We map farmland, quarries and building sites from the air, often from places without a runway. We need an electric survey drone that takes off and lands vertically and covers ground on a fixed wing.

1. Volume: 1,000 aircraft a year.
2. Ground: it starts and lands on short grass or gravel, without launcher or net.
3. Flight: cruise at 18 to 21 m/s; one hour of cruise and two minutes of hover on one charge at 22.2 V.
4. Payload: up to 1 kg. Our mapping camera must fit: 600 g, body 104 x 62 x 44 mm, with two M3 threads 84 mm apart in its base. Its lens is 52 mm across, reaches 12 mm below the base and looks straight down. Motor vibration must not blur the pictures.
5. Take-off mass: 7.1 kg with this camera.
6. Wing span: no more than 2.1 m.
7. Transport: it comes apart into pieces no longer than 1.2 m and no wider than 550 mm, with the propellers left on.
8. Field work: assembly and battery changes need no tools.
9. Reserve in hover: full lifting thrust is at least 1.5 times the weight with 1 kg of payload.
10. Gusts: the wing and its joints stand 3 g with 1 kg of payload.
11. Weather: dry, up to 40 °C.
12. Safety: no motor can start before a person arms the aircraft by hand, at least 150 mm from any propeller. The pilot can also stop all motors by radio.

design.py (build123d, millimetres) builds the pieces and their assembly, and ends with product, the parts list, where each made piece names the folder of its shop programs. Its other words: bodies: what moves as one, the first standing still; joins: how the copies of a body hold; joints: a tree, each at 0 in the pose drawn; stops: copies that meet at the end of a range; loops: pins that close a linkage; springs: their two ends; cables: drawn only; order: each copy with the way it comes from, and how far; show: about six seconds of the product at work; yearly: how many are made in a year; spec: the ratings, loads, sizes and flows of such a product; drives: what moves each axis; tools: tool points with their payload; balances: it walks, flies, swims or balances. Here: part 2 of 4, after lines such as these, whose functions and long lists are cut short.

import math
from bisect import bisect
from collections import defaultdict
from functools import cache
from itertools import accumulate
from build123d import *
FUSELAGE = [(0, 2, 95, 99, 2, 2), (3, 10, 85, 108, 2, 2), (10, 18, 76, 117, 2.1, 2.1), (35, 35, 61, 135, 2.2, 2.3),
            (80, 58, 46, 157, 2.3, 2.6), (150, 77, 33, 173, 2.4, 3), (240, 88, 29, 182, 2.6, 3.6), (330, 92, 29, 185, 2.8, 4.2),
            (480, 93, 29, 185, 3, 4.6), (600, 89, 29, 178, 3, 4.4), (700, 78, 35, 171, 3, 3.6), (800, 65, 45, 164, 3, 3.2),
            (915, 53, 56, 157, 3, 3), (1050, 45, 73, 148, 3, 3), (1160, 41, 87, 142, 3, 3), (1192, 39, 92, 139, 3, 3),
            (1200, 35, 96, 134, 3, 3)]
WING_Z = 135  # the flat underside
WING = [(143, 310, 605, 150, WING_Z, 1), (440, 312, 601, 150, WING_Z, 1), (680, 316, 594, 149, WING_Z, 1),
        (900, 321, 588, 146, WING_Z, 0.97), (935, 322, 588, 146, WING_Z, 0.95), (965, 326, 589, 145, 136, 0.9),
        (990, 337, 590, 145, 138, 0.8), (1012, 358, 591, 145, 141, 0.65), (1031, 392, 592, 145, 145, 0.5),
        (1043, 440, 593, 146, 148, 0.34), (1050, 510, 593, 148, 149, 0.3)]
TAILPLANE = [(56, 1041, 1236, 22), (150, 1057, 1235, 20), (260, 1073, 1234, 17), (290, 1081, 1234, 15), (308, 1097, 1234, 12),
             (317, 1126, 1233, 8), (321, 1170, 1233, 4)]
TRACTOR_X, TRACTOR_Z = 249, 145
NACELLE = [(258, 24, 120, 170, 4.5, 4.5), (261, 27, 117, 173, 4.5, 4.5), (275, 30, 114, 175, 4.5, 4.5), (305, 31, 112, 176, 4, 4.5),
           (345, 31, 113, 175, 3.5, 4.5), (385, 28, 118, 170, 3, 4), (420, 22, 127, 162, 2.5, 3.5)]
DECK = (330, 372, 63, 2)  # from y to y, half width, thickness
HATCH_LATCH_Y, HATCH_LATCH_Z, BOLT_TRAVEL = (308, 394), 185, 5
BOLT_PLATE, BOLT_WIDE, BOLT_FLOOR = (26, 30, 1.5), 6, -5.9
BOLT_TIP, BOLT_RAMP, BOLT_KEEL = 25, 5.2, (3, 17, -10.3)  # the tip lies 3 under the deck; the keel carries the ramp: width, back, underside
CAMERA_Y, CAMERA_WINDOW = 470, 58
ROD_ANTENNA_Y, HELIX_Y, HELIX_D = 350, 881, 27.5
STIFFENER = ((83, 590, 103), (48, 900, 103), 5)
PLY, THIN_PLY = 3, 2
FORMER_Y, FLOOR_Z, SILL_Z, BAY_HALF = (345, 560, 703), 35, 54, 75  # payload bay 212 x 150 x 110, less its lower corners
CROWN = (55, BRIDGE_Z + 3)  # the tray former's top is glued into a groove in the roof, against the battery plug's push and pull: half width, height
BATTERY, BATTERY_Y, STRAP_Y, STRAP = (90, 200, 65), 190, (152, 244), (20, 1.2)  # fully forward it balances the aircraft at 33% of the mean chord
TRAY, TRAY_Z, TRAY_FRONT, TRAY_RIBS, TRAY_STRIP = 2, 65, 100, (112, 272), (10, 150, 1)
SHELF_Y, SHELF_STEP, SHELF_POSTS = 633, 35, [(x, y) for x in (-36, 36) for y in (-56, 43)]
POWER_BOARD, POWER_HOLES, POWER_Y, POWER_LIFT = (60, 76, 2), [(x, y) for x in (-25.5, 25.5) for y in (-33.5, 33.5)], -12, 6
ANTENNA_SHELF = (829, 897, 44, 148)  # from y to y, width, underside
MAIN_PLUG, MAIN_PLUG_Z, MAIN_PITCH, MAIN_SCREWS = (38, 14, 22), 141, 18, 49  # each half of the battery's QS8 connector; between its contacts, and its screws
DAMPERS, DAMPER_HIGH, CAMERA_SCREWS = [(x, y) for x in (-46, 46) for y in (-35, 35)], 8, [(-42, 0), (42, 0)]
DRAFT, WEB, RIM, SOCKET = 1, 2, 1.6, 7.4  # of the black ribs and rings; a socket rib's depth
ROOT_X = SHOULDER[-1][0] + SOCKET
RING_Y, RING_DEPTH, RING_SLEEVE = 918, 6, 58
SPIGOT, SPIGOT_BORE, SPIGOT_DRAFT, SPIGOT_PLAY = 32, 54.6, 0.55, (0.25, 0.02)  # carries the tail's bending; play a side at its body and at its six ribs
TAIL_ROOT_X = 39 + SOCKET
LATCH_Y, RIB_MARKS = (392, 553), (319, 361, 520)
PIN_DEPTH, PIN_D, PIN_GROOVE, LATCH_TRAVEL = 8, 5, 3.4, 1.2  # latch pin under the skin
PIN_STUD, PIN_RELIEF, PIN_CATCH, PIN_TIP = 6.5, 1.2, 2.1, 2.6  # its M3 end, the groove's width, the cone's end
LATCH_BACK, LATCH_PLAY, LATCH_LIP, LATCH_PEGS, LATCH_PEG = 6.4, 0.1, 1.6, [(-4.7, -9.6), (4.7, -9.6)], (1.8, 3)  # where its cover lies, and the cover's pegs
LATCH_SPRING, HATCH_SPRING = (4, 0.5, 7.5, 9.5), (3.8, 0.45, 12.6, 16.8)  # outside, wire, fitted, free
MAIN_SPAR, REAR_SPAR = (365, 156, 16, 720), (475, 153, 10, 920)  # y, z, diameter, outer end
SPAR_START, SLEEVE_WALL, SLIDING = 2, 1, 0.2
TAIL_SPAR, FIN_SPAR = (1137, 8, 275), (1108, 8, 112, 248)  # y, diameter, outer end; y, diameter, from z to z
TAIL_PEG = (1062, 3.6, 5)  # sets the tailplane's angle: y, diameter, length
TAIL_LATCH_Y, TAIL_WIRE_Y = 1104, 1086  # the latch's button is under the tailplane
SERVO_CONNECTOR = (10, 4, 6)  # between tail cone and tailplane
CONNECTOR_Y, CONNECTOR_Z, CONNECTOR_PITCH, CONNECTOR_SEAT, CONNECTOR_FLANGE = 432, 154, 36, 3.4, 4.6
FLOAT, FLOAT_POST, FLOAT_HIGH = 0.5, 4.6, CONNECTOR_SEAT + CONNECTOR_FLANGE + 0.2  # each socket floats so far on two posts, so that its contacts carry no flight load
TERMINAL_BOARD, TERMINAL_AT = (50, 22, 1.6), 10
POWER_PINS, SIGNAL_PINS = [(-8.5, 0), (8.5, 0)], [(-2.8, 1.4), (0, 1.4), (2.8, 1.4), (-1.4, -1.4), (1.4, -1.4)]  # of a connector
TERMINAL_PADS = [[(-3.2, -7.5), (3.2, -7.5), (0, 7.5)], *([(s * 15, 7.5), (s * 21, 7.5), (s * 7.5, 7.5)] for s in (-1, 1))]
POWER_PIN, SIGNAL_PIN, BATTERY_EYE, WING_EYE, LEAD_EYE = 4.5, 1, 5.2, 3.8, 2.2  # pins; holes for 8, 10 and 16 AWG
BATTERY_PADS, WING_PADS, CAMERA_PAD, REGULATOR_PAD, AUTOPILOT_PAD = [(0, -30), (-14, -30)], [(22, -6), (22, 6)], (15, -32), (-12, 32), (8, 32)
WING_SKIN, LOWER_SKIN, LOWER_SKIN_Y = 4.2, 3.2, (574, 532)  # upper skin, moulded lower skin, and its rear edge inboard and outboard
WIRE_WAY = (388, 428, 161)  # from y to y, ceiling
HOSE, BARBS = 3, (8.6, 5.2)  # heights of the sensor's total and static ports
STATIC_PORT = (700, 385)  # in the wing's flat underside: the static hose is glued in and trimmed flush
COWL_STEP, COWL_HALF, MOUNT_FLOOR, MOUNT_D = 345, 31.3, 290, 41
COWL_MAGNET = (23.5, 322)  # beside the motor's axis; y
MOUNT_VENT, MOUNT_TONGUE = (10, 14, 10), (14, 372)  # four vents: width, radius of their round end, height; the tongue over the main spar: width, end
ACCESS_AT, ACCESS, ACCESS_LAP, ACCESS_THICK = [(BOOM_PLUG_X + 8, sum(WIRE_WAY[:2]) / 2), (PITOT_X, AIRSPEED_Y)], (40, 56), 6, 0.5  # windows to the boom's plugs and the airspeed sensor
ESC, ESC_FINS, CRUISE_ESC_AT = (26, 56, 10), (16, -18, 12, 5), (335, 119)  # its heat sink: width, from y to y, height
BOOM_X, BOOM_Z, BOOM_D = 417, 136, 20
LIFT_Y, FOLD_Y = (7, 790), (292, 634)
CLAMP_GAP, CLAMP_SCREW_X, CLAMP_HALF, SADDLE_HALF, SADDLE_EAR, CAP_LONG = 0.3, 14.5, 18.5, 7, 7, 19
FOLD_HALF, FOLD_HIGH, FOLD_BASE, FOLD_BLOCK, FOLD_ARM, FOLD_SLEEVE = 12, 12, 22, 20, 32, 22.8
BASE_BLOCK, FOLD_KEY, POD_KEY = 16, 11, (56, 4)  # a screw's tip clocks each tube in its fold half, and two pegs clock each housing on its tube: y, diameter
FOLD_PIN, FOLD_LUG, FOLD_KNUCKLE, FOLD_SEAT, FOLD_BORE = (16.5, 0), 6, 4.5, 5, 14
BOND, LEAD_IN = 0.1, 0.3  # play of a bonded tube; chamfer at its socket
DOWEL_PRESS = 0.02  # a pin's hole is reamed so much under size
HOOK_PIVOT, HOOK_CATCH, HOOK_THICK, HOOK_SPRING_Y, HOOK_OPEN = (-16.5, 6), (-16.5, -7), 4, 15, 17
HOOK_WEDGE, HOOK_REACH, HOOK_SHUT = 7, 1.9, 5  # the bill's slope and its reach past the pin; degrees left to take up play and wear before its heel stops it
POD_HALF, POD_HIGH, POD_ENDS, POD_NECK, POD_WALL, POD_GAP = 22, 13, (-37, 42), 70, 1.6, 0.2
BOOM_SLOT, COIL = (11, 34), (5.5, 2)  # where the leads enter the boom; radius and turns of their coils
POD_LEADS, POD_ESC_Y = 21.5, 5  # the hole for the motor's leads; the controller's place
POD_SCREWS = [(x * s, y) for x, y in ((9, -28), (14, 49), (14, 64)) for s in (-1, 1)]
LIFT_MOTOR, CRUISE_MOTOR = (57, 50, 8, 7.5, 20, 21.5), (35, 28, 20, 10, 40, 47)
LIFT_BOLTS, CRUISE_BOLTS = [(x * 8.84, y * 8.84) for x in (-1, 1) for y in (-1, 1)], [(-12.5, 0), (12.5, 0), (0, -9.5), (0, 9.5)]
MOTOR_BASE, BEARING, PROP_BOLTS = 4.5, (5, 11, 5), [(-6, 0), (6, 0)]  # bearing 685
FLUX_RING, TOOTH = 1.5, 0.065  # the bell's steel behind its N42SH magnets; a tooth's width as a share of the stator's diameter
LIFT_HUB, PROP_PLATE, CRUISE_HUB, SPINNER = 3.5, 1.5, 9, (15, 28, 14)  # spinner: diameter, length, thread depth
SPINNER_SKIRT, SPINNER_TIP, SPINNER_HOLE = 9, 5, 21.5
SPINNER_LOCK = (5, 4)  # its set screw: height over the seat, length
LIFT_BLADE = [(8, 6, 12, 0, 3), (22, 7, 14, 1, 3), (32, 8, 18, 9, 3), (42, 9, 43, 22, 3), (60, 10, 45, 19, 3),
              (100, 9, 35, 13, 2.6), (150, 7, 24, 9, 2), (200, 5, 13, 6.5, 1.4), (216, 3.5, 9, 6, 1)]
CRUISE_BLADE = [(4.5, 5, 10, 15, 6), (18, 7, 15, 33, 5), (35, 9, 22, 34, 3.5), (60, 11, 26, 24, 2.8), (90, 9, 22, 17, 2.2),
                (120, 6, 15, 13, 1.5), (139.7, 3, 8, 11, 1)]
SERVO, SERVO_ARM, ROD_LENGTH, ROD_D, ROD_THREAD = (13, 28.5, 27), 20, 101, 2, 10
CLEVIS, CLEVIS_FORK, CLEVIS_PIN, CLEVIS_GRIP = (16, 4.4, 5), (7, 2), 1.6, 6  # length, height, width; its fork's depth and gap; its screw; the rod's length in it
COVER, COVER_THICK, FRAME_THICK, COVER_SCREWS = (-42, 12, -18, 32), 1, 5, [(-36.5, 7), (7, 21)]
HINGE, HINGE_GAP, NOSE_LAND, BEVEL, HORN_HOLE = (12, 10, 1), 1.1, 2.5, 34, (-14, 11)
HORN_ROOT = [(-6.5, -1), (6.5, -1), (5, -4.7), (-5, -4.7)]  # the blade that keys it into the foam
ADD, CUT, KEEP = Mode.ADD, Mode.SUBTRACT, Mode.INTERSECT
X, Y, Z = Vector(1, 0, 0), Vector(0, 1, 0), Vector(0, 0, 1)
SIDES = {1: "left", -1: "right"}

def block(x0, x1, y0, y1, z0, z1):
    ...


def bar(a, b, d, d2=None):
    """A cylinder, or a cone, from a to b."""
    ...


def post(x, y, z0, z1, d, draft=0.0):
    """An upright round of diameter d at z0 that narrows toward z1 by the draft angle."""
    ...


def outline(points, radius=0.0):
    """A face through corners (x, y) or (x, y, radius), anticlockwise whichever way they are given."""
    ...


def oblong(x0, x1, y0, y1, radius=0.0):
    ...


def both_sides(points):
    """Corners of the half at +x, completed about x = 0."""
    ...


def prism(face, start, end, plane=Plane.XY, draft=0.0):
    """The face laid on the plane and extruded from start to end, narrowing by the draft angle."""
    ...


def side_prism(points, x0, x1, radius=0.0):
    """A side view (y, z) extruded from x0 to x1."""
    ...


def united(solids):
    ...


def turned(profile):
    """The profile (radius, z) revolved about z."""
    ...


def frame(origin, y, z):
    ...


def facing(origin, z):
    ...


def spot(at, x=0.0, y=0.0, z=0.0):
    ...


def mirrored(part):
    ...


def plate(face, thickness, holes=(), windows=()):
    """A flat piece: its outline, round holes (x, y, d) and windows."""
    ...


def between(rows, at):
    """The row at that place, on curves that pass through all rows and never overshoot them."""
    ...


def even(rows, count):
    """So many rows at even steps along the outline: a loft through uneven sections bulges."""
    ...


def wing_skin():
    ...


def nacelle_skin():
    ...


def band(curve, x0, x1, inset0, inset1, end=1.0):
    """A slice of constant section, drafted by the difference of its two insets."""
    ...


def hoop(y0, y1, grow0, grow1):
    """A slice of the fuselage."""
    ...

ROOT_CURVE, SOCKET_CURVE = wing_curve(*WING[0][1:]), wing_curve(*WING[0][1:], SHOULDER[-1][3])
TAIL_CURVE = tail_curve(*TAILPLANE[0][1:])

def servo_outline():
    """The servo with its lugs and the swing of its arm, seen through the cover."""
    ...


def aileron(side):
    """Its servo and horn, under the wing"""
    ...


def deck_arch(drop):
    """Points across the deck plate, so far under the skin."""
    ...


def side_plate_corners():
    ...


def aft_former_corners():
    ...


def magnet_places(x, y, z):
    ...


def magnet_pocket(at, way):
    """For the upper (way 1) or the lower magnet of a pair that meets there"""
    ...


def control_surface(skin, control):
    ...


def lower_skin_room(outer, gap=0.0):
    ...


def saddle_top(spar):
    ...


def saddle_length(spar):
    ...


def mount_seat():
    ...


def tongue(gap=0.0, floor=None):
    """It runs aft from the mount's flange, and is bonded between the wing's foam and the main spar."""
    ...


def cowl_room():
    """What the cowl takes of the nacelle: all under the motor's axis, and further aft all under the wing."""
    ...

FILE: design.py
@cache
def make_aileron_left():
    return control_surface(wing_skin(), aileron(1))


@cache
def make_aileron_right():
    return mirrored(make_aileron_left())


def cowl_pockets():
    """The controller's bay, and the window that cools it and lets the motor's air out behind it"""
    y, z = CRUISE_ESC_AT
    return [united([prism(oblong(-15, 15, MOUNT_FLOOR + 1, y + ESC[1] / 2 + 14, 4), z, 150), prism(oblong(-22, 22, MOUNT_FLOOR - MOUNT_VENT[2], MOUNT_FLOOR + 16, 4), z + 2, 150),
                    prism(oblong(-23, 23, COWL_STEP - 12, y + ESC[1] / 2 + 22, 8), z + 7, 150)]), prism(oblong(-9, 9, y - 22, y + 38, 5), 100, z + 1)]


@cache
def make_nacelle_cowl():
    with BuildPart() as cowl:
        add(nacelle_skin().translate(-X * TRACTOR_X))
        add(cowl_room().translate(-X * TRACTOR_X), mode=KEEP)
        add(mount_seat().translate(-X * TRACTOR_X), mode=CUT)
        add(cowl_pockets() + [magnet_pocket(at, -1) for at in magnet_places(*COWL_MAGNET, TRACTOR_Z)], mode=CUT)
    return cowl.part


def access_window(x, y, lap=0.0):
    wide, long = (size / 2 + lap for size in ACCESS)
    return oblong(x - wide, x + wide, y - long, y + long, 4)


@cache
def make_access_cover():
    return plate(access_window(0, 0, ACCESS_LAP), ACCESS_THICK)


def lower_skin(outer, windows):
    with BuildPart() as skin:
        add(wing_skin())
        add(lower_skin_room(outer), mode=KEEP)
        add([prism(window, 125, 160) for window in (*windows, access_window(*ACCESS_AT[outer]))], mode=CUT)
    return skin.part


@cache
def make_inner_wing_skin_left():
    return lower_skin(False, [oblong(TRACTOR_X - 10, TRACTOR_X + 10, 340, 378, 3)])


@cache
def make_inner_wing_skin_right():
    return mirrored(make_inner_wing_skin_left())


@cache
def make_outer_wing_skin_left():
    at, (x0, x1, y0, y1) = aileron(1).shaft, COVER
    with BuildPart() as skin:
        add(lower_skin(True, [oblong(at.X + x0 - 0.4, at.X + x1 + 0.4, at.Y - y1 - 0.4, at.Y - y0 + 0.4, 4)]))
        add(post(*STATIC_PORT, WING_Z - 1, WING_Z + LOWER_SKIN + 1, HOSE + BOND), mode=CUT)
    return skin.part


@cache
def make_outer_wing_skin_right():
    return mirrored(make_outer_wing_skin_left())


# ================================================================ moulded ribs and rings, and their push-button latches
def root_latches(side=1):
    """Each latch's own axes: y toward its button, z along the pin into the socket, from the joint's face."""
    places = []
    for y in LATCH_Y:
        s = (y - WING[0][1]) / (WING[0][2] - WING[0][1])
        (y0, z0), (y1, z1) = ROOT_CURVE(s - 0.01), ROOT_CURVE(s + 0.01)
        up = Vector(0, z0 - z1, y1 - y0).normalized()
        places.append(frame(Vector(side * ROOT_X, *ROOT_CURVE(s)) - up * PIN_DEPTH, up, -X * side))
    return places


RING_Z = sum(between(FUSELAGE, RING_Y)[2:4]) / 2
RING_LATCHES = [frame((side * (between(FUSELAGE, RING_Y - WEB)[1] - PIN_DEPTH), RING_Y, RING_Z), X * side, -Y) for side in SIDES]
RING_AXIS = frame((0, RING_Y, RING_Z), Z, -Y)  # z runs forward from the joint's face
RING_SOCKET, RING_PLUG = RING_AXIS * Pos(0, 0, SPIGOT + 0.2), RING_AXIS * Pos(0, 0, SPIGOT) * Rot(0, 180, 0)
SLIDER_FOOT = -4.5
SPRING_FOOT = SLIDER_FOOT - LATCH_SPRING[2]


def root_connector(side=1):
    return frame((side * ROOT_X, CONNECTOR_Y, CONNECTOR_Z), Z, -X * side)


def latch_housing(at):
    """The walls that guide a slider and seat its spring"""
    corners = both_sides([(3.7, SPRING_FOOT - 1.5), (3.7, -8), (6.9, -8), (6.9, PIN_DEPTH - 1)])
    return prism(outline(corners), WEB - 0.5, LATCH_BACK, draft=DRAFT).fuse(*(post(x, y, WEB - 0.5, LATCH_BACK, 4.6, DRAFT) for x, y in LATCH_PEGS)).moved(at)


def latch_pocket(at):
    corners = both_sides([(2.3, SPRING_FOOT - 0.04), (2.3, -6.5), (5.5, -6.5), (5.5, PIN_DEPTH - RIM), (2.8, PIN_DEPTH - RIM), (2.8, PIN_DEPTH + 2)])
    return [prism(outline(corners), SOCKET + 0.1, WEB, draft=DRAFT).moved(at), post(0, 0, -1, WEB + 1, PIN_D + 0.15).moved(at),
            *(post(x, y, LATCH_BACK - LATCH_PEG[1] - 0.3, SOCKET, LATCH_PEG[0]).moved(at) for x, y in LATCH_PEGS)]


def connector_pad(at):
    """The seat of a connector's flange behind a web"""
    return prism(oblong(-23, 23, -7.5, 7.5, 3), WEB - 0.5, CONNECTOR_SEAT).moved(at)


def connector_holes(at):
    sunk = turned([(0, -1), (3.4, -1), (3.4, 0), (1.65, 1.75), (1.65, 5), (0, 5)])
    return [prism(oblong(-12.9, 12.9, -4.7, 4.7, 2), -0.1, CONNECTOR_SEAT + 0.1, draft=DRAFT).moved(at),
            *(sunk.moved(at * Pos(side * CONNECTOR_PITCH / 2, 0, 0)) for side in SIDES)]


def socket_posts(at):
    """A washer on each post keeps the socket in, and leaves it free"""
    return [post(side * CONNECTOR_PITCH / 2, 0, CONNECTOR_SEAT - 0.5, FLOAT_HIGH, FLOAT_POST).moved(at) for side in SIDES]


def socket_holes(at):
    return [prism(oblong(-12.7 - FLOAT, 12.7 + FLOAT, -4.5 - FLOAT, 4.5 + FLOAT, 2), -0.1, CONNECTOR_SEAT + 0.1, draft=DRAFT).moved(at),
            *(post(side * CONNECTOR_PITCH / 2, 0, FLOAT_HIGH - 6.7, FLOAT_HIGH + 1, 1.7).moved(at) for side in SIDES)]


def turned_over(at):
    return at * Rot(0, 180, 0)


@cache
def make_socket_rib_left():
    back = ROOT_X - SOCKET
    with BuildPart() as rib:
        add(band(SOCKET_CURVE, back, ROOT_X, 0, 0.12))
        add(band(SOCKET_CURVE, back - 0.1, ROOT_X - WEB, RIM - 0.08, RIM, 0.991), mode=CUT)
        add([latch_housing(at) for at in root_latches()] + [connector_pad(root_connector()), *socket_posts(root_connector())])
        for y, z, d, _ in (MAIN_SPAR, REAR_SPAR):  # collars for the spar sleeves
            sleeve = d + 2 * SLEEVE_WALL + 0.1
            add(bar((ROOT_X - 1, y, z), (back, y, z), sleeve + 3.4, sleeve + 3.2))
            add([bar((ROOT_X - WEB, y, z), (back, y, z), sleeve, sleeve + 0.12), bar((back, y, z), (ROOT_X, y, z), d + 0.4)], mode=CUT)
        add([tool for at in root_latches() for tool in latch_pocket(at)] + socket_holes(root_connector()), mode=CUT)
    return rib.part


@cache
def make_socket_rib_right():
    return mirrored(make_socket_rib_left())


@cache
def make_root_rib_left():
    back = WING[0][0]
    with BuildPart() as rib:
        add(band(ROOT_CURVE, ROOT_X, back, 0.2, 0))
        add(band(ROOT_CURVE, ROOT_X + WEB, back + 0.1, RIM + 0.12, RIM - 0.05, 0.965), mode=CUT)
        add(connector_pad(turned_over(root_connector())))
        for y, z, d, _ in (MAIN_SPAR, REAR_SPAR):  # collars for the spars
            add(bar((ROOT_X + 1, y, z), (ROOT_X + WEB + 3.5, y, z), d + 3.6, d + 3.4))
            add(bar((ROOT_X - 0.1, y, z), (back, y, z), d + 0.05, d + 0.35), mode=CUT)
        add([post(0, 0, -WEB - 1, 1, 3.1).moved(at) for at in root_latches()] + connector_holes(turned_over(root_connector())), mode=CUT)
        for y in RIB_MARKS:  # the three small hollows on its crown
            s = (y - WING[0][1]) / (WING[0][2] - WING[0][1])
            crown = Vector(ROOT_X, *ROOT_CURVE(s))
            up = X.cross(Vector(ROOT_X, *ROOT_CURVE(s + 0.005)) - crown).normalized()
            add(prism(oblong(-3, 3, -0.75, 3), -0.1, 7, draft=DRAFT).moved(frame(crown, up, X)), mode=CUT)
    return rib.part


@cache
def make_root_rib_right():
    return mirrored(make_root_rib_left())


def spigot_radius(z, play=0.0):
    """Of the socket ring's cup, so far from its mouth."""
    return SPIGOT_BORE / 2 - z * math.tan(math.radians(SPIGOT_DRAFT)) - play


def ring_cone(z0, z1, play):
    return turned([(0, z0), (spigot_radius(z0, play), z0), (spigot_radius(z1, play), z1), (0, z1)]).moved(RING_AXIS)


def ring_holes():
    """They lighten a ring's web"""
    return [post(x, y, -3, 3, 19).moved(RING_AXIS) for x in (-30, 30) for y in (-29, 29)]


@cache
def make_socket_ring():
    """Its cup is glued into the fuselage, takes the tail's spigot, and carries the socket on its floor"""
    floor = SPIGOT + 0.2
    with BuildPart() as hoop_:
        add(hoop(RING_Y - SOCKET, RING_Y, 0, 0))
        add(hoop(RING_Y - SOCKET - 0.1, RING_Y - WEB, -RIM, -RIM), mode=CUT)
        add([ring_cone(1, floor + WEB, (SPIGOT_BORE - RING_SLEEVE) / 2 - 0.08), connector_pad(RING_SOCKET), *socket_posts(RING_SOCKET), *(latch_housing(at) for at in RING_LATCHES)])
        add([ring_cone(-1, floor, 0), bar(spot(RING_AXIS), spot(RING_AXIS, z=1), SPIGOT_BORE + 1.2, SPIGOT_BORE - 0.8)], mode=CUT)
        add([tool for at in RING_LATCHES for tool in latch_pocket(at)] + socket_holes(RING_SOCKET) + ring_holes(), mode=CUT)
    return hoop_.part


@cache
def make_tail_ring():
    """Its sleeve is glued into the tail cone; its spigot carries the plug, and seats in the socket ring on six ribs"""
    (body_play, rib_play), r, end = SPIGOT_PLAY, RING_SLEEVE / 2, -RING_DEPTH - 9
    rib = [(spigot_radius(0, 1), 0), (spigot_radius(0, rib_play), 0), (spigot_radius(SPIGOT - 2, rib_play), SPIGOT - 2), (spigot_radius(SPIGOT, 1), SPIGOT - 0.5)]
    with BuildPart() as hoop_:
        add(hoop(RING_Y, RING_Y + RING_DEPTH, 0, 0))
        add(hoop(RING_Y + WEB, RING_Y + RING_DEPTH + 0.1, -RIM - 0.6, -RIM + 0.15), mode=CUT)
        add(turned([(r + 0.08, -1), (r - 0.08, end), (r - 1.6, end), (r - 1.8, -1)]).moved(RING_AXIS))
        add(turned([(0, -1), (spigot_radius(-1, body_play), -1), (spigot_radius(SPIGOT - 0.8, body_play), SPIGOT - 0.8), (spigot_radius(SPIGOT, body_play + 0.8), SPIGOT), (0, SPIGOT)]).moved(RING_AXIS))
        add([(turned(rib) & block(-1, 1, 0, 40, -1, 40)).moved(RING_AXIS * Rot(0, 0, angle)) for angle in range(0, 360, 60)])
        add(ring_cone(-WEB - 1, SPIGOT - WEB, body_play + RIM), mode=CUT)
        add(connector_pad(RING_PLUG))
        add([post(0, 0, -WEB - 1, 1, 3.1).moved(at) for at in RING_LATCHES] + connector_holes(RING_PLUG) + ring_holes(), mode=CUT)
    return hoop_.part


@cache
def make_latch_slider():
    """The pin's cone pushes it down; the spring lifts it into the pin's groove."""
    eye = (PIN_D + 0.4 - PIN_GROOVE) / 2
    shoulder, neck = PIN_DEPTH - RIM - 0.25, PIN_DEPTH + LATCH_TRAVEL
    with BuildPart() as slider:
        with BuildSketch(Plane.XY.offset(LATCH_BACK - LATCH_PLAY)):
            add(outline(both_sides([(5.2, SLIDER_FOOT), (5.2, shoulder), (2.5, shoulder), (2.5, neck + 3.6)])))
        extrude(amount=WEB + 2 * LATCH_PLAY - LATCH_BACK, taper=DRAFT)
        add(prism(oblong(-2.42, 2.42, neck, neck + 3.52), WEB + 0.3, -0.4))
        with BuildSketch(), Locations((0, eye + 0.4)):  # long enough to stay clear of the pin with the button on its stop
            SlotCenterToCenter(0.8, PIN_D + 0.4, rotation=90)
        extrude(amount=SOCKET, mode=CUT)
        add(post(0, eye, WEB + LATCH_PLAY + LATCH_LIP, SOCKET, PIN_D + 2.6), mode=CUT)
    return slider.part


@cache
def make_latch_cover():
    """It backs the slider, keeps the spring in, and keeps the rib's glue out"""
    top, (d, long) = PIN_DEPTH - RIM - 0.5, LATCH_PEG
    with BuildPart() as cover:
        with BuildSketch(Plane.XY.offset(LATCH_BACK)):
            add(outline(both_sides([(6.7, SPRING_FOOT - 0.4, 1.5), (6.7, top, 1), (2.6, top), (2.6, PIN_DEPTH - 0.3)])))
        extrude(amount=SOCKET - LATCH_BACK)
        add([post(x, y, LATCH_BACK - long, SOCKET, d + 0.06) for x, y in LATCH_PEGS])
        chamfer(cover.edges().group_by(Axis.Z)[0], 0.3)
    return cover.part


@cache
def make_latch_pin():
    r, groove = PIN_D / 2, PIN_GROOVE / 2
    with BuildPart() as pin:
        with BuildSketch(Plane.XZ):
            add(outline([(0, -PIN_STUD), (1.15, -PIN_STUD), (1.5, 0.35 - PIN_STUD), (1.5, -PIN_RELIEF), (1.15, -PIN_RELIEF), (1.15, 0), (r, 0), (r, WEB), (groove, WEB),
                         (groove, WEB + PIN_CATCH), (r, WEB + PIN_CATCH), (r, WEB + PIN_CATCH + 0.4), (PIN_TIP / 2, LATCH_BACK - 0.2), (0, LATCH_BACK - 0.2)]))
        revolve(axis=Axis.Z)
    return pin.part


def tube(outside, inside, length):
    with BuildPart() as length_:
        with BuildSketch():
            Circle(outside / 2)
            if inside:
                Circle(inside / 2, mode=CUT)
        extrude(amount=length)
    return length_.part


@cache
def make_latch_spring():
    return tube(LATCH_SPRING[0], LATCH_SPRING[0] - 2 * LATCH_SPRING[1], LATCH_SPRING[2])


@cache
def make_hatch_spring():
    return tube(HATCH_SPRING[0], HATCH_SPRING[0] - 2 * HATCH_SPRING[1], HATCH_SPRING[2])


TAIL_PIN_Z = PIN_DEPTH - TAIL_CURVE((TAIL_LATCH_Y - TAILPLANE[0][1]) / (TAILPLANE[0][2] - TAILPLANE[0][1]))[1]


def tailplane_latch(side=1):
    """Like the tail's ribs, about the tailplane's own height."""
    return frame((side * TAIL_ROOT_X, TAIL_LATCH_Y, TAIL_PIN_Z), -Z, -X * side)


def servo_connector_seat():
    wide, high, _ = SERVO_CONNECTOR
    return block(TAIL_ROOT_X - WEB - 1, TAIL_ROOT_X + WEB + 1, TAIL_WIRE_Y - wide / 2 - 0.1, TAIL_WIRE_Y + wide / 2 + 0.1, -high / 2 - 0.1, high / 2 + 0.1)


@cache
def make_tail_socket_left():
    y, d, _ = TAIL_SPAR
    back = TAIL_ROOT_X - SOCKET
    with BuildPart() as rib:
        add(band(TAIL_CURVE, back, TAIL_ROOT_X, 0, 0.12))
        add(band(TAIL_CURVE, back - 0.1, TAIL_ROOT_X - WEB, RIM - 0.1, RIM + 0.05, 0.955), mode=CUT)
        add([bar((TAIL_ROOT_X - 1, y, 0), (back, y, 0), d + 5.4, d + 5.1), latch_housing(tailplane_latch())])
        add([bar((TAIL_ROOT_X - WEB, y, 0), (back, y, 0), d + 2.1, d + 2.25), bar((back, y, 0), (TAIL_ROOT_X, y, 0), d + 0.3),
             servo_connector_seat(), bar((back, TAIL_PEG[0], 0), (TAIL_ROOT_X, TAIL_PEG[0], 0), TAIL_PEG[1] + 0.2), *latch_pocket(tailplane_latch())], mode=CUT)
    return rib.part


@cache
def make_tail_socket_right():
    return mirrored(make_tail_socket_left())


@cache
def make_tail_rib():
    """It serves both sides, so it has a hole for the latch pin either way up."""
    y, d, _ = TAIL_SPAR
    back = TAILPLANE[0][0]
    with BuildPart() as rib:
        add(band(TAIL_CURVE, TAIL_ROOT_X, back, 0.12, 0))
        add(band(TAIL_CURVE, TAIL_ROOT_X + WEB, back + 0.1, RIM + 0.05, RIM - 0.1, 0.955), mode=CUT)
        add(bar((TAIL_ROOT_X, TAIL_PEG[0], 0), (TAIL_ROOT_X - TAIL_PEG[2], TAIL_PEG[0], 0), TAIL_PEG[1], TAIL_PEG[1] - 0.15))
        add([bar((TAIL_ROOT_X, TAIL_LATCH_Y, side * TAIL_PIN_Z), (back, TAIL_LATCH_Y, side * TAIL_PIN_Z), 3.1) for side in SIDES], mode=CUT)
        add([bar((TAIL_ROOT_X, y, 0), (back, y, 0), d + 0.1), servo_connector_seat()], mode=CUT)
    return rib.part


# ================================================================ deck and hatch latches
DECK_SEAT = 185.6


@cache
def make_deck_plate():
    y0, y1, _, thick = DECK
    top, under = deck_arch(-0.3), deck_arch(thick - 0.3)
    with BuildPart() as deck:
        with BuildSketch(Plane.XZ.offset(-y0)):
            with BuildLine():
                Spline(*top)
                Line(top[-1], under[-1])
                Spline(*under[::-1])
                Line(under[0], top[0])
            make_face()
        extrude(amount=y1 - y0, dir=Y)
        add(post(0, ROD_ANTENNA_Y, DECK_SEAT - 1.5, DECK_SEAT, 14))
        add([post(0, ROD_ANTENNA_Y, 170, 190, 6.5), post(0, ROD_ANTENNA_Y, 170, DECK_SEAT - thick, 12)], mode=CUT)
    return deck.part


BOLT_HEEL, BOLT_KNOB = -0.8, 5


@cache
def make_bolt_case():
    wide, long, thick = BOLT_PLATE
    with BuildPart() as case:
        with BuildSketch(Plane.XY.offset(-thick)):
            RectangleRounded(wide, long, 2)
        extrude(amount=thick)
        inner, step, back = BOLT_WIDE / 2 + 0.2, BOLT_HEEL - BOLT_TRAVEL - 0.5, BOLT_HEEL - HATCH_SPRING[2]
        walls = [(inner + 1.5, -long / 2 + 0.1), (inner + 1.5, long / 2 - 0.1), (inner, long / 2 - 0.1), (inner, step), (2.1, step), (2.1, back)]
        add(prism(outline(both_sides(walls)), -thick, BOLT_FLOOR, draft=DRAFT))  # the bolt's channel
        with BuildSketch(Plane.XY.offset(-thick)):
            with Locations((0, BOLT_KNOB - BOLT_TRAVEL / 2)):
                SlotCenterToCenter(BOLT_TRAVEL, 4.1, rotation=90)
        extrude(amount=thick, mode=CUT)
    return case.part


@cache
def make_hatch_bolt():
    top, (wide, back, keel) = -BOLT_PLATE[2] - 0.25, BOLT_KEEL
    with BuildPart() as bolt:
        add(prism(oblong(-BOLT_WIDE / 2, BOLT_WIDE / 2, BOLT_HEEL, BOLT_TIP), top, BOLT_FLOOR + 0.2, draft=DRAFT))
        add(prism(oblong(-wide / 2, wide / 2, back, BOLT_TIP - 1), BOLT_FLOOR + 1, keel, draft=DRAFT))
        add(side_prism([(BOLT_TIP - BOLT_RAMP, keel), (BOLT_TIP, top - 0.55), (BOLT_TIP + 1, top - 0.55), (BOLT_TIP + 1, keel)], -5, 5), mode=CUT)  # the deck's edge pushes it back
        add(post(0, BOLT_KNOB, top, 6, 4, DRAFT))
        fillet(bolt.edges().group_by(Axis.Z)[-1], 1.2)
    return bolt.part


# ================================================================ tractor mount, spinner, lift housing
def mount_vents():
    """Through floor and wall: for the air that leaves the bell, and the motor's leads"""
    wide, radius, high = MOUNT_VENT
    vent = prism(oblong(radius - wide / 2, 30, -wide / 2, wide / 2, wide / 2 - 0.1), -3, high, draft=DRAFT)
    return [vent.rotate(Axis.Z, angle) for angle in range(45, 360, 90)]


@cache
def make_tractor_mount():
    deep = MOUNT_FLOOR - NACELLE[0][0]
    with BuildPart() as mount:
        with BuildSketch(Plane.XY.offset(deep)):
            RectangleRounded(45, 47, 9)
        extrude(amount=1.5)
        add(bar((0, 0, -2.5), (0, 0, deep), MOUNT_D - 1.2, MOUNT_D))
        add(tongue())
        add(bar((0, 0, 0), (0, 0, deep + 1.5), MOUNT_D - 4.3, MOUNT_D - 3.1), mode=CUT)
        with Locations(*CRUISE_BOLTS):
            Hole(1.65, 10)
        with Locations((0, 0)):
            Hole(4.5, 10)
        add(mount_vents(), mode=CUT)
    return mount.part


@cache
def make_spinner_nut():
    d, long, thread = SPINNER
    with BuildPart() as nut:
        with BuildSketch(Plane.XZ):
            add(outline([(0, thread + 3.5), (2.5, thread + 2), (2.5, thread), (3, thread), (3, 0), (d / 2, 0), (d / 2, SPINNER_SKIRT), (SPINNER_TIP / 2, long), (0, long)]))
        revolve(axis=Axis.Z)
        add(bar((-d, 0, SPINNER_HOLE), (d, 0, SPINNER_HOLE), 2.5), mode=CUT)  # for the tommy bar
        add(bar((0, 0, SPINNER_LOCK[0]), (0, d, SPINNER_LOCK[0]), 3), mode=CUT)
    return nut.part


def pod_outline(inset=0.0):
    half, (y0, y1), c = POD_HALF - inset, POD_ENDS, 0.6 * inset
    return outline(both_sides([(half - 9 + c, y0 + inset), (half, y0 + 11 + inset - c), (half, y1 - 11 - inset + c), (half - 8 + c, y1 - inset)]), 5 - inset)


def pod_half(shell):
    """What both halves share, opening downward: z is up from the boom's axis, y toward the boom."""
    add(prism(pod_outline(), POD_GAP, POD_HIGH, draft=2))
    chamfer(shell.edges().group_by(Axis.Z)[-1], 1.2)
    neck = bar((0, POD_ENDS[1] - 3, 0), (0, POD_NECK, 0), BOOM_D + 5) & block(-20, 20, 0, 99, POD_GAP, 20)
    add(neck.cut(prism(oblong(-30, 30, POD_NECK - 0.3, 99), 20, 0, draft=DRAFT)))
    add(prism(pod_outline(POD_WALL), POD_GAP - 0.1, POD_HIGH - POD_WALL - 0.5, draft=2), mode=CUT)


def pod_seat():
    """The boom's seat, and the way for its wires. The halves stay a little apart, so the screws squeeze the tube."""
    return [bar((0, POD_ENDS[1] + 1, 0), (0, POD_NECK + 1, 0), BOOM_D), bar((0, POD_ENDS[1] - 4, 0), (0, POD_NECK, 0), BOOM_D - 3)]

def pod_peg():
    y, d = POD_KEY
    return post(0, y, BOOM_D / 2 + 0.5, BOOM_D / 2 - 1.3, d - 0.03, DRAFT)


@cache
def make_pod_top():
    with BuildPart() as shell:
        pod_half(shell)
        add([post(x, y, POD_GAP, 9, 6, DRAFT) if y > 0 else post(x, y, POD_HIGH - 2, POD_GAP, 5.8, DRAFT) for x, y in POD_SCREWS])
        add(pod_seat() + [post(x, y, 0, 7.5, 1.7) for x, y in POD_SCREWS], mode=CUT)
        add(pod_peg())
        add([post(x, y, 9, 14, 3.3) for x, y in LIFT_BOLTS] + [post(0, 0, 9, 14, 9), prism(oblong(-5, 5, POD_LEADS - 8, POD_LEADS + 4, 3), 9, 14)], mode=CUT)
    return shell.part


@cache
def make_pod_bottom():
    with BuildPart() as shell:
        pod_half(shell)
        add([post(x, y, POD_GAP, 3, 7, DRAFT) if y > 0 else post(x, y, POD_HIGH - 2, POD_GAP, 8, DRAFT) for x, y in POD_SCREWS])
        add(pod_seat() + [post(x, y, 0, 4, 2.4) for x, y in POD_SCREWS], mode=CUT)
        add([post(x, y, POD_HIGH + 0.1, 3, 5, DRAFT) for x, y in POD_SCREWS], mode=CUT)
        add(pod_peg())
        wide, y0, y1, _ = ESC_FINS
        add(prism(oblong(-wide / 2 - 0.5, wide / 2 + 0.5, POD_ESC_Y + y0 - 0.5, POD_ESC_Y + y1 + 0.5, 1), 9, 14), mode=CUT)  # the controller's fins stand out in the rotor's wash
        add([prism(oblong(-9, 9, y - 1.5, y + 1.5, 1.4), 9, 14) for y in (28, 35)], mode=CUT)  # cooling slots
    return shell.part


# ================================================================ boom clamps and folds
def saddle_profile(spar):
    """About the boom's axis."""
    corners = [(CLAMP_HALF, CLAMP_GAP), (CLAMP_HALF, SADDLE_EAR, 1), (SADDLE_HALF + 4.5, SADDLE_EAR, 1), (SADDLE_HALF, SADDLE_EAR + 4.5, 1),
               (SADDLE_HALF, saddle_top(spar) - BOOM_Z, 1)]
    with BuildSketch() as profile:
        add(outline(both_sides(corners)))
        Circle(BOOM_D / 2, mode=CUT)
    return profile.face()


def saddle(spar):
    _, z, d, _ = spar
    with BuildPart() as clamp:
        extrude(saddle_profile(spar), amount=saddle_length(spar) / 2, both=True)
        add(bar((-20, z - BOOM_Z, 0), (20, z - BOOM_Z, 0), d + 0.05), mode=CUT)
        add([bar((side * CLAMP_SCREW_X, 0, 0), (side * CLAMP_SCREW_X, SADDLE_EAR + 0.1, 0), 3) for side in SIDES], mode=CUT)
    return clamp.part


@cache
def make_front_saddle():
    return saddle(MAIN_SPAR)


@cache
def make_rear_saddle():
    return saddle(REAR_SPAR)


CAP_EAR, CAP_KEEL = 3.3, BOOM_D / 2 + 3  # a screw in its keel clocks the boom


def cap_profile():
    with BuildSketch() as profile:
        Circle(BOOM_D / 2 + 1.6)
        add(oblong(-CLAMP_HALF, CLAMP_HALF, -CAP_EAR, 2, 1))
        add(oblong(-3.5, 3.5, -CAP_KEEL, 0, 0.5))
        add(oblong(-30, 30, -CLAMP_GAP, 30), mode=CUT)
        Circle(BOOM_D / 2, mode=CUT)
    return profile.face()


@cache
def make_boom_cap():
    with BuildPart() as cap:
        extrude(cap_profile(), amount=CAP_LONG / 2, both=True)
        add([bar((side * CLAMP_SCREW_X, 0, 0), (side * CLAMP_SCREW_X, -CAP_EAR - 0.1, 0), 3.4) for side in SIDES], mode=CUT)
        add(bar((0, 0, 0), (0, -CAP_KEEL, 0), 3), mode=CUT)
    return cap.part


# A fold's own axes: y along the arm from the split, x outboard to the hinge pin.
def fold_base_outline(ears=True):
    x, reach, root = FOLD_PIN[0], FOLD_KNUCKLE, 5.5
    ear = [(-FOLD_HALF, -14.5, root), (-20.5, -11, 2), (-20.5, -3, 2), (-FOLD_HALF - 3, 0)] if ears else [(-FOLD_HALF, 0)]
    return outline([(-FOLD_HALF, -FOLD_BASE, 1), *ear, (10.2, 0, root), (x - 1.5, reach, 4.2), (x + reach, reach, 0.5),
                    (x + reach, -5, 3), (FOLD_HALF, -15, root), (FOLD_HALF, -FOLD_BASE, 1)])


def fold_arm_outline(lugs=True):
    x, reach, root = FOLD_PIN[0], FOLD_KNUCKLE - 0.3, 5.5
    if not lugs:
        return outline([(-FOLD_HALF, FOLD_ARM), (-FOLD_HALF, 0), (8, 0), (FOLD_HALF, 2.6), (FOLD_HALF, FOLD_ARM)])
    return outline([(-FOLD_HALF, FOLD_ARM), (-FOLD_HALF, 25, root), (-18, FOLD_BLOCK + 1), (-20.5, 10, 2), (-20.5, 2.5, 2), (-FOLD_HALF - 3, 0), (10.2, 0, root), (x - 1.6, -reach, reach - 0.2),
                    (x + reach, -reach, reach - 0.1), (x + reach, 4, 3), (FOLD_HALF, 14, root), (FOLD_HALF, FOLD_ARM)])


HOOK_SLOT = HOOK_THICK / 2 + 0.15
SPRING_SEAT, SPRING_POCKET = -FOLD_HALF + 1, LATCH_SPRING[0] + 0.2
KNUCKLE_FLOOR = [(4, 0), (8.4, 0), (FOLD_HALF, -3.2), (FOLD_HALF, -FOLD_BASE)]


def tube_socket(mouth):
    """The seat of a bonded tube with its lead-in, and the cable way through to the split."""
    r, deep = (BOOM_D + BOND) / 2, abs(mouth) - FOLD_SEAT
    tool = turned([(0, 0), (r + LEAD_IN, 0), (r, LEAD_IN), (r, deep), (FOLD_BORE / 2, deep), (FOLD_BORE / 2, abs(mouth) + 1), (0, abs(mouth) + 1)])
    return tool.moved(facing((0, mouth, 0), -Y * mouth))


@cache
def make_fold_base():
    with BuildPart() as base:
        extrude(fold_base_outline(False), amount=FOLD_HIGH, both=True)
        extrude(fold_base_outline(), amount=FOLD_LUG, both=True)
        add(prism(outline([*KNUCKLE_FLOOR, (30, -FOLD_BASE), (30, 10), (4, 10)]), -FOLD_LUG - 0.1, FOLD_LUG + 0.1), mode=CUT)
        add(block(-30, 30, -BASE_BLOCK, -40, -20, 20), mode=CUT)
        add(bar((0, -BASE_BLOCK, 0), (0, -FOLD_BASE, 0), FOLD_SLEEVE))
        add(block(-30, -FOLD_HALF, -40, 40, -HOOK_SLOT, HOOK_SLOT), mode=CUT)
        add([tube_socket(-FOLD_BASE), post(0, -FOLD_KEY, -20, 20, 3), post(*FOLD_PIN, -20, 20, 4 - DOWEL_PRESS), post(*HOOK_CATCH, -20, 20, 3 - DOWEL_PRESS)], mode=CUT)
    return base.part


@cache
def make_fold_arm():
    with BuildPart() as arm:
        extrude(fold_arm_outline(False), amount=FOLD_HIGH, both=True)
        extrude(fold_arm_outline(), amount=FOLD_LUG, both=True)
        add(block(-30, 30, FOLD_BLOCK, 40, -20, 20), mode=CUT)
        add(bar((0, FOLD_BLOCK, 0), (0, FOLD_ARM, 0), FOLD_SLEEVE))
        add([block(-30, -FOLD_HALF, -40, 40, -HOOK_SLOT, HOOK_SLOT), bar((-30, HOOK_SPRING_Y, 0), (SPRING_SEAT, HOOK_SPRING_Y, 0), SPRING_POCKET)], mode=CUT)
        add([tube_socket(FOLD_ARM), post(0, FOLD_KEY, -20, 20, 3), post(*FOLD_PIN, -20, 20, 4.05), post(*HOOK_PIVOT, -20, 20, 3 - DOWEL_PRESS)], mode=CUT)
    return arm.part


HOOK_THROAT, THROAT_RADIUS = HOOK_CATCH[0] - 2.8, 1.1


def bill_point(x, stock=0.0):
    """On the wedge that bears on the catch pin."""
    slope = math.radians(HOOK_WEDGE)
    return x, HOOK_CATCH[1] - 1.5 / math.cos(slope) - (x - HOOK_CATCH[0]) * math.tan(slope) + stock


def hook_outline(stock=0.0):
    """stock: what the blank has more on its bill."""
    (x, catch), seat, pivot = HOOK_CATCH, SPRING_SEAT - LATCH_SPRING[2], Vector(HOOK_PIVOT)
    back, cheek, y0, y1 = HOOK_THROAT - 5, seat + 2.6, HOOK_SPRING_Y - 2.2, HOOK_SPRING_Y + 2.2
    tip, low = bill_point(x + HOOK_REACH)
    heel = [tuple(pivot + (Vector(-FOLD_HALF, y) - pivot).rotate(Axis.Z, -HOOK_SHUT))[:2] for y in (3.2, 0.8)]
    return outline([(tip, low + stock), (tip, low - 1), (tip - 3.5, low - 7.2, 1), (back, low - 4.5, 2), (back, 27, 1.5), (seat + 0.9, 27, 1.5),
                    (seat + 0.9, y1 + 2.4), (cheek, y1 + 1.4), (cheek, y1), (seat, y1), (seat, y0), (cheek, y0), (x + 3.7, 8, 2), *heel,
                    (HOOK_THROAT, catch + 3, 1), (*bill_point(HOOK_THROAT, stock), THROAT_RADIUS)])


@cache
def make_fold_hook():
    """Its spring wedges it behind the base's pin, which draws the fold's faces together."""
    return plate(hook_outline(), HOOK_THICK, [(*HOOK_PIVOT, 3.05)])


# ================================================================ plywood frame, tray and shelves
TAB, FLOOR_TAB = (85, 125), 20


@cache
def make_side_plate():
    holes = [(y, z, d + 2 * SLEEVE_WALL + 0.1) for y, z, d, _ in (MAIN_SPAR, REAR_SPAR)]
    slots = [oblong(y - 0.1, y + PLY + 0.1, TAB[0] - 0.1, TAB[1] + 0.1) for y in FORMER_Y[:2]]
    windows = [oblong(357, 450, 70, 139, 12), oblong(458, 551, 70, 139, 12)]
    return plate(outline(side_plate_corners()), PLY, holes, slots + windows)


def former(sill, lintel, holes=(), crown=()):
    edge, foot = BAY_HALF + PLY, FLOOR_Z + THIN_PLY
    corners = both_sides([(FLOOR_TAB + 0.1, foot), (FLOOR_TAB + 0.1, FLOOR_Z), (55, FLOOR_Z), (BAY_HALF, 50), (BAY_HALF, TAB[0]), (edge, TAB[0]), (edge, TAB[1]),
                          (BAY_HALF, TAB[1]), (BAY_HALF, 150), *crown])
    return plate(outline(corners), PLY, holes, [oblong(-64, 64, sill, lintel, 14)])


@cache
def make_tray_former():
    return former(TRAY_Z, MAIN_PLUG_Z - 10, [(side * apart / 2, MAIN_PLUG_Z, d) for side in SIDES for apart, d in ((MAIN_PITCH, 8.5), (MAIN_SCREWS, 3.4))], [CROWN])


@cache
def make_bay_former():
    return former(SILL_Z, 139)


@cache
def make_aft_former():
    face = outline(aft_former_corners())
    notches = [oblong(side * 66.3, side * 75, STIFFENER[0][2] - 3, STIFFENER[0][2] + 3) for side in SIDES]
    return plate(face, PLY, windows=[oblong(-54, 54, SILL_Z, 134, 10), *notches])


@cache
def make_bay_floor():
    y0, y1 = FORMER_Y[0] + PLY - CAMERA_Y, FORMER_Y[1] - CAMERA_Y
    corners = both_sides([(FLOOR_TAB, y0 - PLY), (FLOOR_TAB, y0), (55, y0), (55, y1), (FLOOR_TAB, y1), (FLOOR_TAB, y1 + PLY)])
    return plate(outline(corners), THIN_PLY, [(0, 0, CAMERA_WINDOW), *((x, y, 5) for x, y in DAMPERS), *((x, y, 7.5) for x, y in CAMERA_SCREWS)],
                 [oblong(-46, 46, y0 + 9, -45, 10), oblong(-46, 46, 45, y1 - 9, 10)])


@cache
def make_camera_plate():
    holes = [(0, 0, CAMERA_WINDOW - 4), *((x, y, 5) for x, y in DAMPERS), *((x, y, 3.4) for x, y in CAMERA_SCREWS)]
    return plate(oblong(-55, 55, -42, 42, 8), THIN_PLY, holes)


@cache
def make_power_shelf():
    holes = [(x, y, 3.2) for x, y in SHELF_POSTS] + [(x, y + POWER_Y, 3.2) for x, y in POWER_HOLES]
    return plate(oblong(-43, 43, FORMER_Y[1] - SHELF_Y - 2, FORMER_Y[2] + PLY - SHELF_Y + 2, 4), THIN_PLY, holes, [oblong(-16, 16, -40, 16, 8)])


@cache
def make_avionics_shelf():
    return plate(oblong(-42, 42, -62, 62, 6), THIN_PLY, [(x, y, 3.2) for x, y in SHELF_POSTS], [oblong(-24, 24, y, y + 11, 5) for y in (-57, 46)])


@cache
def make_antenna_shelf():
    y0, y1, wide, _ = ANTENNA_SHELF
    return plate(oblong(-wide / 2, wide / 2, y0, y1, 3), THIN_PLY, [(0, HELIX_Y, 6.5), (0, 852, 22)])


def tray_outline():
    half = BATTERY[0] / 2 + 2
    return outline(both_sides([(half, TRAY_FRONT, 8), (half, 127, 10), (half + 7, 137, 10), (half + 7, 259, 10), (half, 269, 10), (half, FORMER_Y[0] + PLY + 3, 4)]))


def tray_windows():
    slots = [oblong(side * (BATTERY[0] / 2 - 0.9), side * (BATTERY[0] / 2 + 2.1), y - STRAP[0] / 2 - 0.2, y + STRAP[0] / 2 + 0.2, 1.1) for side in SIDES for y in STRAP_Y]
    return slots + [oblong(-32, 32, y, y + 71, 8) for y in (108, 186, 264)]


@cache
def make_battery_tray():
    return plate(tray_outline(), TRAY, windows=tray_windows())


# ================================================================ servo frames, covers and rods
@cache
def make_servo_frame():
    return plate(oblong(*COVER, 4), FRAME_THICK, [(x, y, 1.6) for x, y in COVER_SCREWS], [servo_outline()])


@cache
def make_servo_cover():
    return plate(oblong(*COVER, 4), COVER_THICK, [(x, y, 3) for x, y in COVER_SCREWS], [oblong(-1.75, 1.75, -12.5, 12.5, 1.5)])


ROD_START = CLEVIS[0] - CLEVIS_GRIP


@cache
def make_pushrod():
    """Both ends are threaded M2 for their clevises; half a turn of one sets the length by 0.2."""
    with BuildPart() as rod:
        with BuildSketch(Plane.XZ.offset(-ROD_START)):
            Circle(ROD_D / 2)
        extrude(amount=ROD_LENGTH - 2 * ROD_START, dir=Y)
    return rod.part


# ================================================================ circuit boards, bare
@cache
def make_power_board():
    wide, long, thick = POWER_BOARD
    eyes = [(*at, BATTERY_EYE) for at in BATTERY_PADS] + [(side * x, y, WING_EYE) for x, y in WING_PADS for side in SIDES]
    return plate(oblong(-wide / 2, wide / 2, -long / 2, long / 2), thick, [(x, y, 3.2) for x, y in POWER_HOLES] + eyes)


@cache
def make_wing_terminal():
    long, wide, thick = TERMINAL_BOARD
    eyes = [(*at, POWER_PIN + 0.2) for at in POWER_PINS] + [(*at, SIGNAL_PIN + 0.2) for at in SIGNAL_PINS]
    return plate(oblong(-long / 2, long / 2, -wide / 2, wide / 2), thick, eyes + [(*at, LEAD_EYE) for pads in TERMINAL_PADS for at in pads[:2]])


# ================================================================ bought: carbon tubes, cut to length
def carbon(spar):
    return tube(spar[2], spar[2] - 2, spar[3] - SPAR_START)


def sleeve(spar):
    return tube(spar[2] + 2 * SLEEVE_WALL, spar[2] + SLIDING, 2 * (ROOT_X - WEB))


BOOM_MIDDLE = (FOLD_Y[0] + FOLD_SEAT, FOLD_Y[1] - FOLD_SEAT)
ARM_LENGTHS = [abs(rotor - fold) - FOLD_SEAT - POD_ENDS[1] - 1 for rotor, fold in zip(LIFT_Y, FOLD_Y)]
BOOM_PORT = sum(WIRE_WAY[:2]) / 2
STIFFENER_LENGTH = math.dist(*STIFFENER[:2]) - 1


def cross_hole(z, d=3.05, both=True):
    return bar((0, -BOOM_D, z), (0, BOOM_D * both, z), d)


def boom_slot(grow=0.0):
    (wide, long), at = BOOM_SLOT, BOOM_PORT - BOOM_MIDDLE[0]
    return prism(oblong(-wide / 2 - grow, wide / 2 + grow, at - long / 2 - grow, at + long / 2 + grow, wide / 2 + grow - 0.1), -BOOM_D, 0, Plane.XZ)


@cache
def make_boom_tube():
    """With the opening for the leads on top, and the holes that clock it in folds and caps"""
    long, key = BOOM_MIDDLE[1] - BOOM_MIDDLE[0], FOLD_KEY - FOLD_SEAT
    with BuildPart() as boom:
        add(tube(BOOM_D, BOOM_D - 2, long))
        add([boom_slot(), cross_hole(key), cross_hole(long - key), *(cross_hole(y - BOOM_MIDDLE[0], both=False) for y, *_ in (MAIN_SPAR, REAR_SPAR))], mode=CUT)
    return boom.part


def arm_tube(long):
    """With the holes that clock it in fold and housing"""
    with BuildPart() as arm:
        add(tube(BOOM_D, BOOM_D - 2, long))
        add([cross_hole(FOLD_KEY - FOLD_SEAT), cross_hole(long + POD_ENDS[1] + 1 - POD_KEY[0], POD_KEY[1])], mode=CUT)
    return arm.part


@cache
def make_boom_grommet():
    """It lines the boom's opening, with a lip on either side of the wall"""
    with BuildPart() as grommet:
        add(tube(BOOM_D + 2, BOOM_D - 4, BOOM_MIDDLE[1] - BOOM_MIDDLE[0]))
        add(boom_slot(1), mode=KEEP)
        add([make_boom_tube(), boom_slot(-1.5)], mode=CUT)
    return grommet.part


# ================================================================ bought: motors, with their insides, and propellers
def bearing_seats(motor):
    return 2, motor[3] + motor[2] + 0.5 - BEARING[2]


def stator(motor, bolts):
    """Base, bearing tube and the laminated stack of twelve teeth."""
    _, d, stack, lift, _, _ = motor
    with BuildPart() as part:
        add([post(0, 0, 0, MOTOR_BASE, 34), post(0, 0, 0, lift + stack + 0.5, 13.5)])
        with BuildSketch(Plane.XY.offset(lift)):
            Circle(d / 2)
            Circle(d / 2 - 1, mode=CUT)
            with PolarLocations(d / 2 - 0.5, 12, 15):
                Rectangle(2, 1.6, mode=CUT)
            Circle(d * 0.27)
            with PolarLocations(d * 0.37, 12):
                Rectangle(d * 0.23, d * TOOTH)
        extrude(amount=stack)
        low, high = bearing_seats(motor)
        add([post(0, 0, -1, low + BEARING[2], BEARING[1]), post(0, 0, high, 60, BEARING[1]), post(0, 0, 0, 60, BEARING[1] - 1.5)], mode=CUT)
        add([post(x, y, 0, MOTOR_BASE, 3) for x, y in bolts], mode=CUT)
        with PolarLocations(12.7, 4, 0 if all(bolts[0]) else 45):  # vents between the screws
            add(post(0, 0, 0, MOTOR_BASE, 7.5), mode=CUT)
    return part.part


def winding(motor):
    """Twelve coils, and the ring that links them."""
    _, d, stack, lift, _, _ = motor
    r0, r1, tooth = d * 0.27 + 0.2, d / 2 - 1.7, d * TOOTH / 2
    coil = prism(outline([(r0, -r0 * 0.24), (r1, -r1 * 0.22), (r1, r1 * 0.22), (r0, r0 * 0.24)]), lift - 1.6, lift + stack + 1.6)
    coil = coil.cut(block(0, d, -tooth, tooth, lift, lift + stack))
    with BuildPart() as part:
        with PolarLocations(0, 12):
            add(coil)
        add(post(0, 0, lift - 2.2, lift - 1.2, 2 * r0 + 3).cut(post(0, 0, 0, 60, 2 * r0 + 0.6)))
    return part.part


def bell(motor):
    """The rotor: bell with cooling windows, fourteen magnets, hub, shaft and circlip."""
    outside, d, stack, lift, top, _ = motor
    r, tube_top, shaft = outside / 2, lift + stack + 0.5, BEARING[0] / 2
    roof = max(top - 4, tube_top + 2)
    with BuildPart() as part:
        add(turned([(0, 0.4), (shaft, 0.4), (shaft, 1.3), (3.4, 1.3), (3.4, 1.9), (shaft, 1.9), (shaft, tube_top), (3.4, tube_top), (3.4, tube_top + 0.5),
                    (7, tube_top + 0.5), (7, roof), (r - FLUX_RING, roof), (r - FLUX_RING, lift - 1.5), (r, lift - 1.5), (r, roof + 0.5), (r - 3, top), (0, top)]))
        with PolarLocations(0, 14):
            add(block(d / 2 + 0.35, r - FLUX_RING + 0.3, -d * 0.075, d * 0.075, lift - 0.3, lift + stack + 0.3))
        with BuildSketch(Plane.XY.offset(roof - 0.1)):
            with PolarLocations(r * 0.62, 6):
                Circle(r * 0.21)
        extrude(amount=10, mode=CUT)
    return part.part


@cache
def make_lift_rotor():
    *_, top, seat = LIFT_MOTOR
    with BuildPart() as rotor:
        add(bell(LIFT_MOTOR))
        add([post(0, 0, top - 3.4, seat, 19), post(0, 0, seat, seat + 3, 4)])
        add([post(x, y, top - 3.5, seat, 3) for x, y in PROP_BOLTS], mode=CUT)
    return rotor.part


@cache
def make_cruise_rotor():
    *_, top, seat = CRUISE_MOTOR
    with BuildPart() as rotor:
        add(bell(CRUISE_MOTOR))
        add([post(0, 0, top, seat, 13), post(0, 0, seat, seat + CRUISE_HUB + 11, 6)])
    return rotor.part


def propeller(rows, hub_d, hub, holes, hand, level):
    """Two twisted blades along x. hand 1 turns anticlockwise seen from +z; level: the share of the chord that stays at the hub's height."""
    sections = []
    for r, lead, chord, pitch, thick in rows[:3] + even(rows[3:], 9):
        back = Vector(0, -hand * math.cos(math.radians(pitch)), -math.sin(math.radians(pitch)))
        up = Vector(0, -hand * math.sin(math.radians(pitch)), math.cos(math.radians(pitch)))
        nose = Vector(r, hand * lead, hub / 2 - back.Z * chord * level)
        points = [nose + back * (chord * s) + up * (thick * t) for s, t in ((1, 0.1), (0.6, 0.5), (0.25, 0.52), (0, 0), (0.25, -0.42), (0.6, -0.3), (1, -0.1))]
        sections.append(Wire([Edge.make_spline(points, parameters=list(range(7))), Edge.make_line(points[-1], points[0])]))
    with BuildPart() as prop:
        Cylinder(hub_d / 2, hub, align=(Align.CENTER, Align.CENTER, Align.MIN))
        with PolarLocations(0, 2):
            add([Solid.make_loft(sections[:4], ruled=True), Solid.make_loft(sections[3:])])
        add([post(x, y, -1, hub + 1, d) for x, y, d in holes], mode=CUT)
    return prop.part


PROP_HOLES = [(0, 0, 4.1), *((x, y, 3.2) for x, y in PROP_BOLTS)]


@cache
def make_lift_propeller(hand=1):
    return propeller(LIFT_BLADE, 22, LIFT_HUB, PROP_HOLES, hand, 0)


@cache
def make_cruise_propeller(hand=1):
    return propeller(CRUISE_BLADE, 16, CRUISE_HUB, [(0, 0, 6.05)], hand, 0.45)


@cache
def make_propeller_plate():
    with BuildSketch() as disc:
        Circle(10)
    return plate(disc.face(), PROP_PLATE, PROP_HOLES)


# ================================================================ bought: servos, hinges and horns
@cache
def make_servo_case():
    """z along the output shaft, from the middle of the arm"""
    thick, long, high = SERVO
    with BuildPart() as case:
        add(prism(oblong(-thick / 2, thick / 2, -7, long - 7, 1), -3.5 - high, -3.5))
        add(prism(oblong(-thick / 2, thick / 2, -12.7, long - 1.3, 1), -11.5, -9.5))
        add(post(0, 0, -3.5, -2.3, 11))
        add([post(0, y, -12, -9, 2.2) for y in (-10, long - 4)] + [post(0, 0, -9, 0, 5.05)], mode=CUT)
    return case.part


@cache
def make_servo_arm():
    with BuildPart() as arm:
        add(prism(outline([(-3, 0), (3, 0), (2.2, SERVO_ARM + 2.2, 2), (-2.2, SERVO_ARM + 2.2, 2)]), -0.9, 0.9))
        add([post(0, 0, -2.2, 1.2, 7.5), post(0, 0, -8.9, 0, 5), post(0, 0, 0, 2.4, 4)])
        add([post(0, y, -1, 1, CLEVIS_PIN + 0.1) for y in (SERVO_ARM, SERVO_ARM - 3.5, SERVO_ARM - 7)], mode=CUT)
    return arm.part


@cache
def make_horn():
    y, z = HORN_HOLE
    with BuildPart() as horn:
        add(prism(oblong(-6, 6, -8, 8, 1.5), -1.2, 0))
        add(side_prism([(-7.5, -0.5), (7, -0.5), (y + 1.5, z + 3.2, 2), (y - 4, z + 1, 2)], -0.9, 0.9))
        add(side_prism(HORN_ROOT, -0.9, 0.9))
        add(bar((-1, y, z), (1, y, z), CLEVIS_PIN + 0.1), mode=CUT)
    return horn.part


@cache
def make_clevis():
    """y runs from its screw to the rod; the screw passes one cheek and is threaded into the other."""
    (long, high, wide), (deep, gap) = CLEVIS, CLEVIS_FORK
    with BuildPart() as clevis:
        add(prism(outline([(-high / 2, -high / 2, 2), (high / 2, -high / 2, 2), (high / 2, deep + 2), (-high / 2, deep + 2)]), -wide / 2, wide / 2))
        add(bar((0, deep + 1, 0), (0, long, 0), high - 0.2))
        add([block(-high, high, -high, deep, -gap / 2, gap / 2), bar((0, deep + 1, 0), (0, long, 0), ROD_D), post(0, 0, -wide, 0, CLEVIS_PIN), post(0, 0, 0, wide, CLEVIS_PIN + 0.1)], mode=CUT)
    return clevis.part


def hinge_leaf(way):
    """The fixed leaf (way -1) has the outer knuckles and the pin, the moving one the middle knuckle."""
    wide, long, thick = HINGE
    with BuildPart() as leaf:
        add(block(-wide / 2, wide / 2, way * HINGE_GAP, way * long, -thick / 2, thick / 2))
        for x0, x1 in [(-2.9, 2.9)] if way > 0 else [(-wide / 2, -3), (3, wide / 2)]:
            add([bar((x0, 0, 0), (x1, 0, 0), 2), block(x0, x1, 0, way * 2, -thick / 2, thick / 2)])
        add(bar((-3.5, 0, 0), (3.5, 0, 0), 0.85 if way > 0 else 0.8), mode=CUT if way > 0 else ADD)
    return leaf.part


def case(wide, long, high, radius=2.0):
    with BuildPart() as unit:
        with BuildSketch():
            RectangleRounded(wide, long, radius)
        extrude(amount=high)
        chamfer(unit.edges().group_by(Axis.Z)[-1], min(radius / 2, 1.5))
    return unit.part


@cache
def make_speed_controller():
    wide, long, high = ESC
    with BuildPart() as unit:
        add(case(wide, long - 14, high - 1).translate(-Y * 7))
        add([bar((side * 6, long / 2 - 16, high / 2), (side * 6, long / 2, high / 2), high - 1.5) for side in SIDES])
        across, y0, y1, deep = ESC_FINS
        add(block(-across / 2, across / 2, y0, y1, -1, 0))
        with GridLocations((across - 1) / 5, 0, 6, 1):
            add(block(-0.5, 0.5, y0, y1, -deep, 0))
    return unit.part


def contact(x, y, d, reach):
    """A pin with a round nose, that stands so far out of the joint's face."""
    return turned([(0, -reach), (d * 0.2, -reach), (d / 2, d * 0.4 - reach), (d / 2, TERMINAL_AT + 2.5), (0, TERMINAL_AT + 2.5)]).translate((x, y, 0))
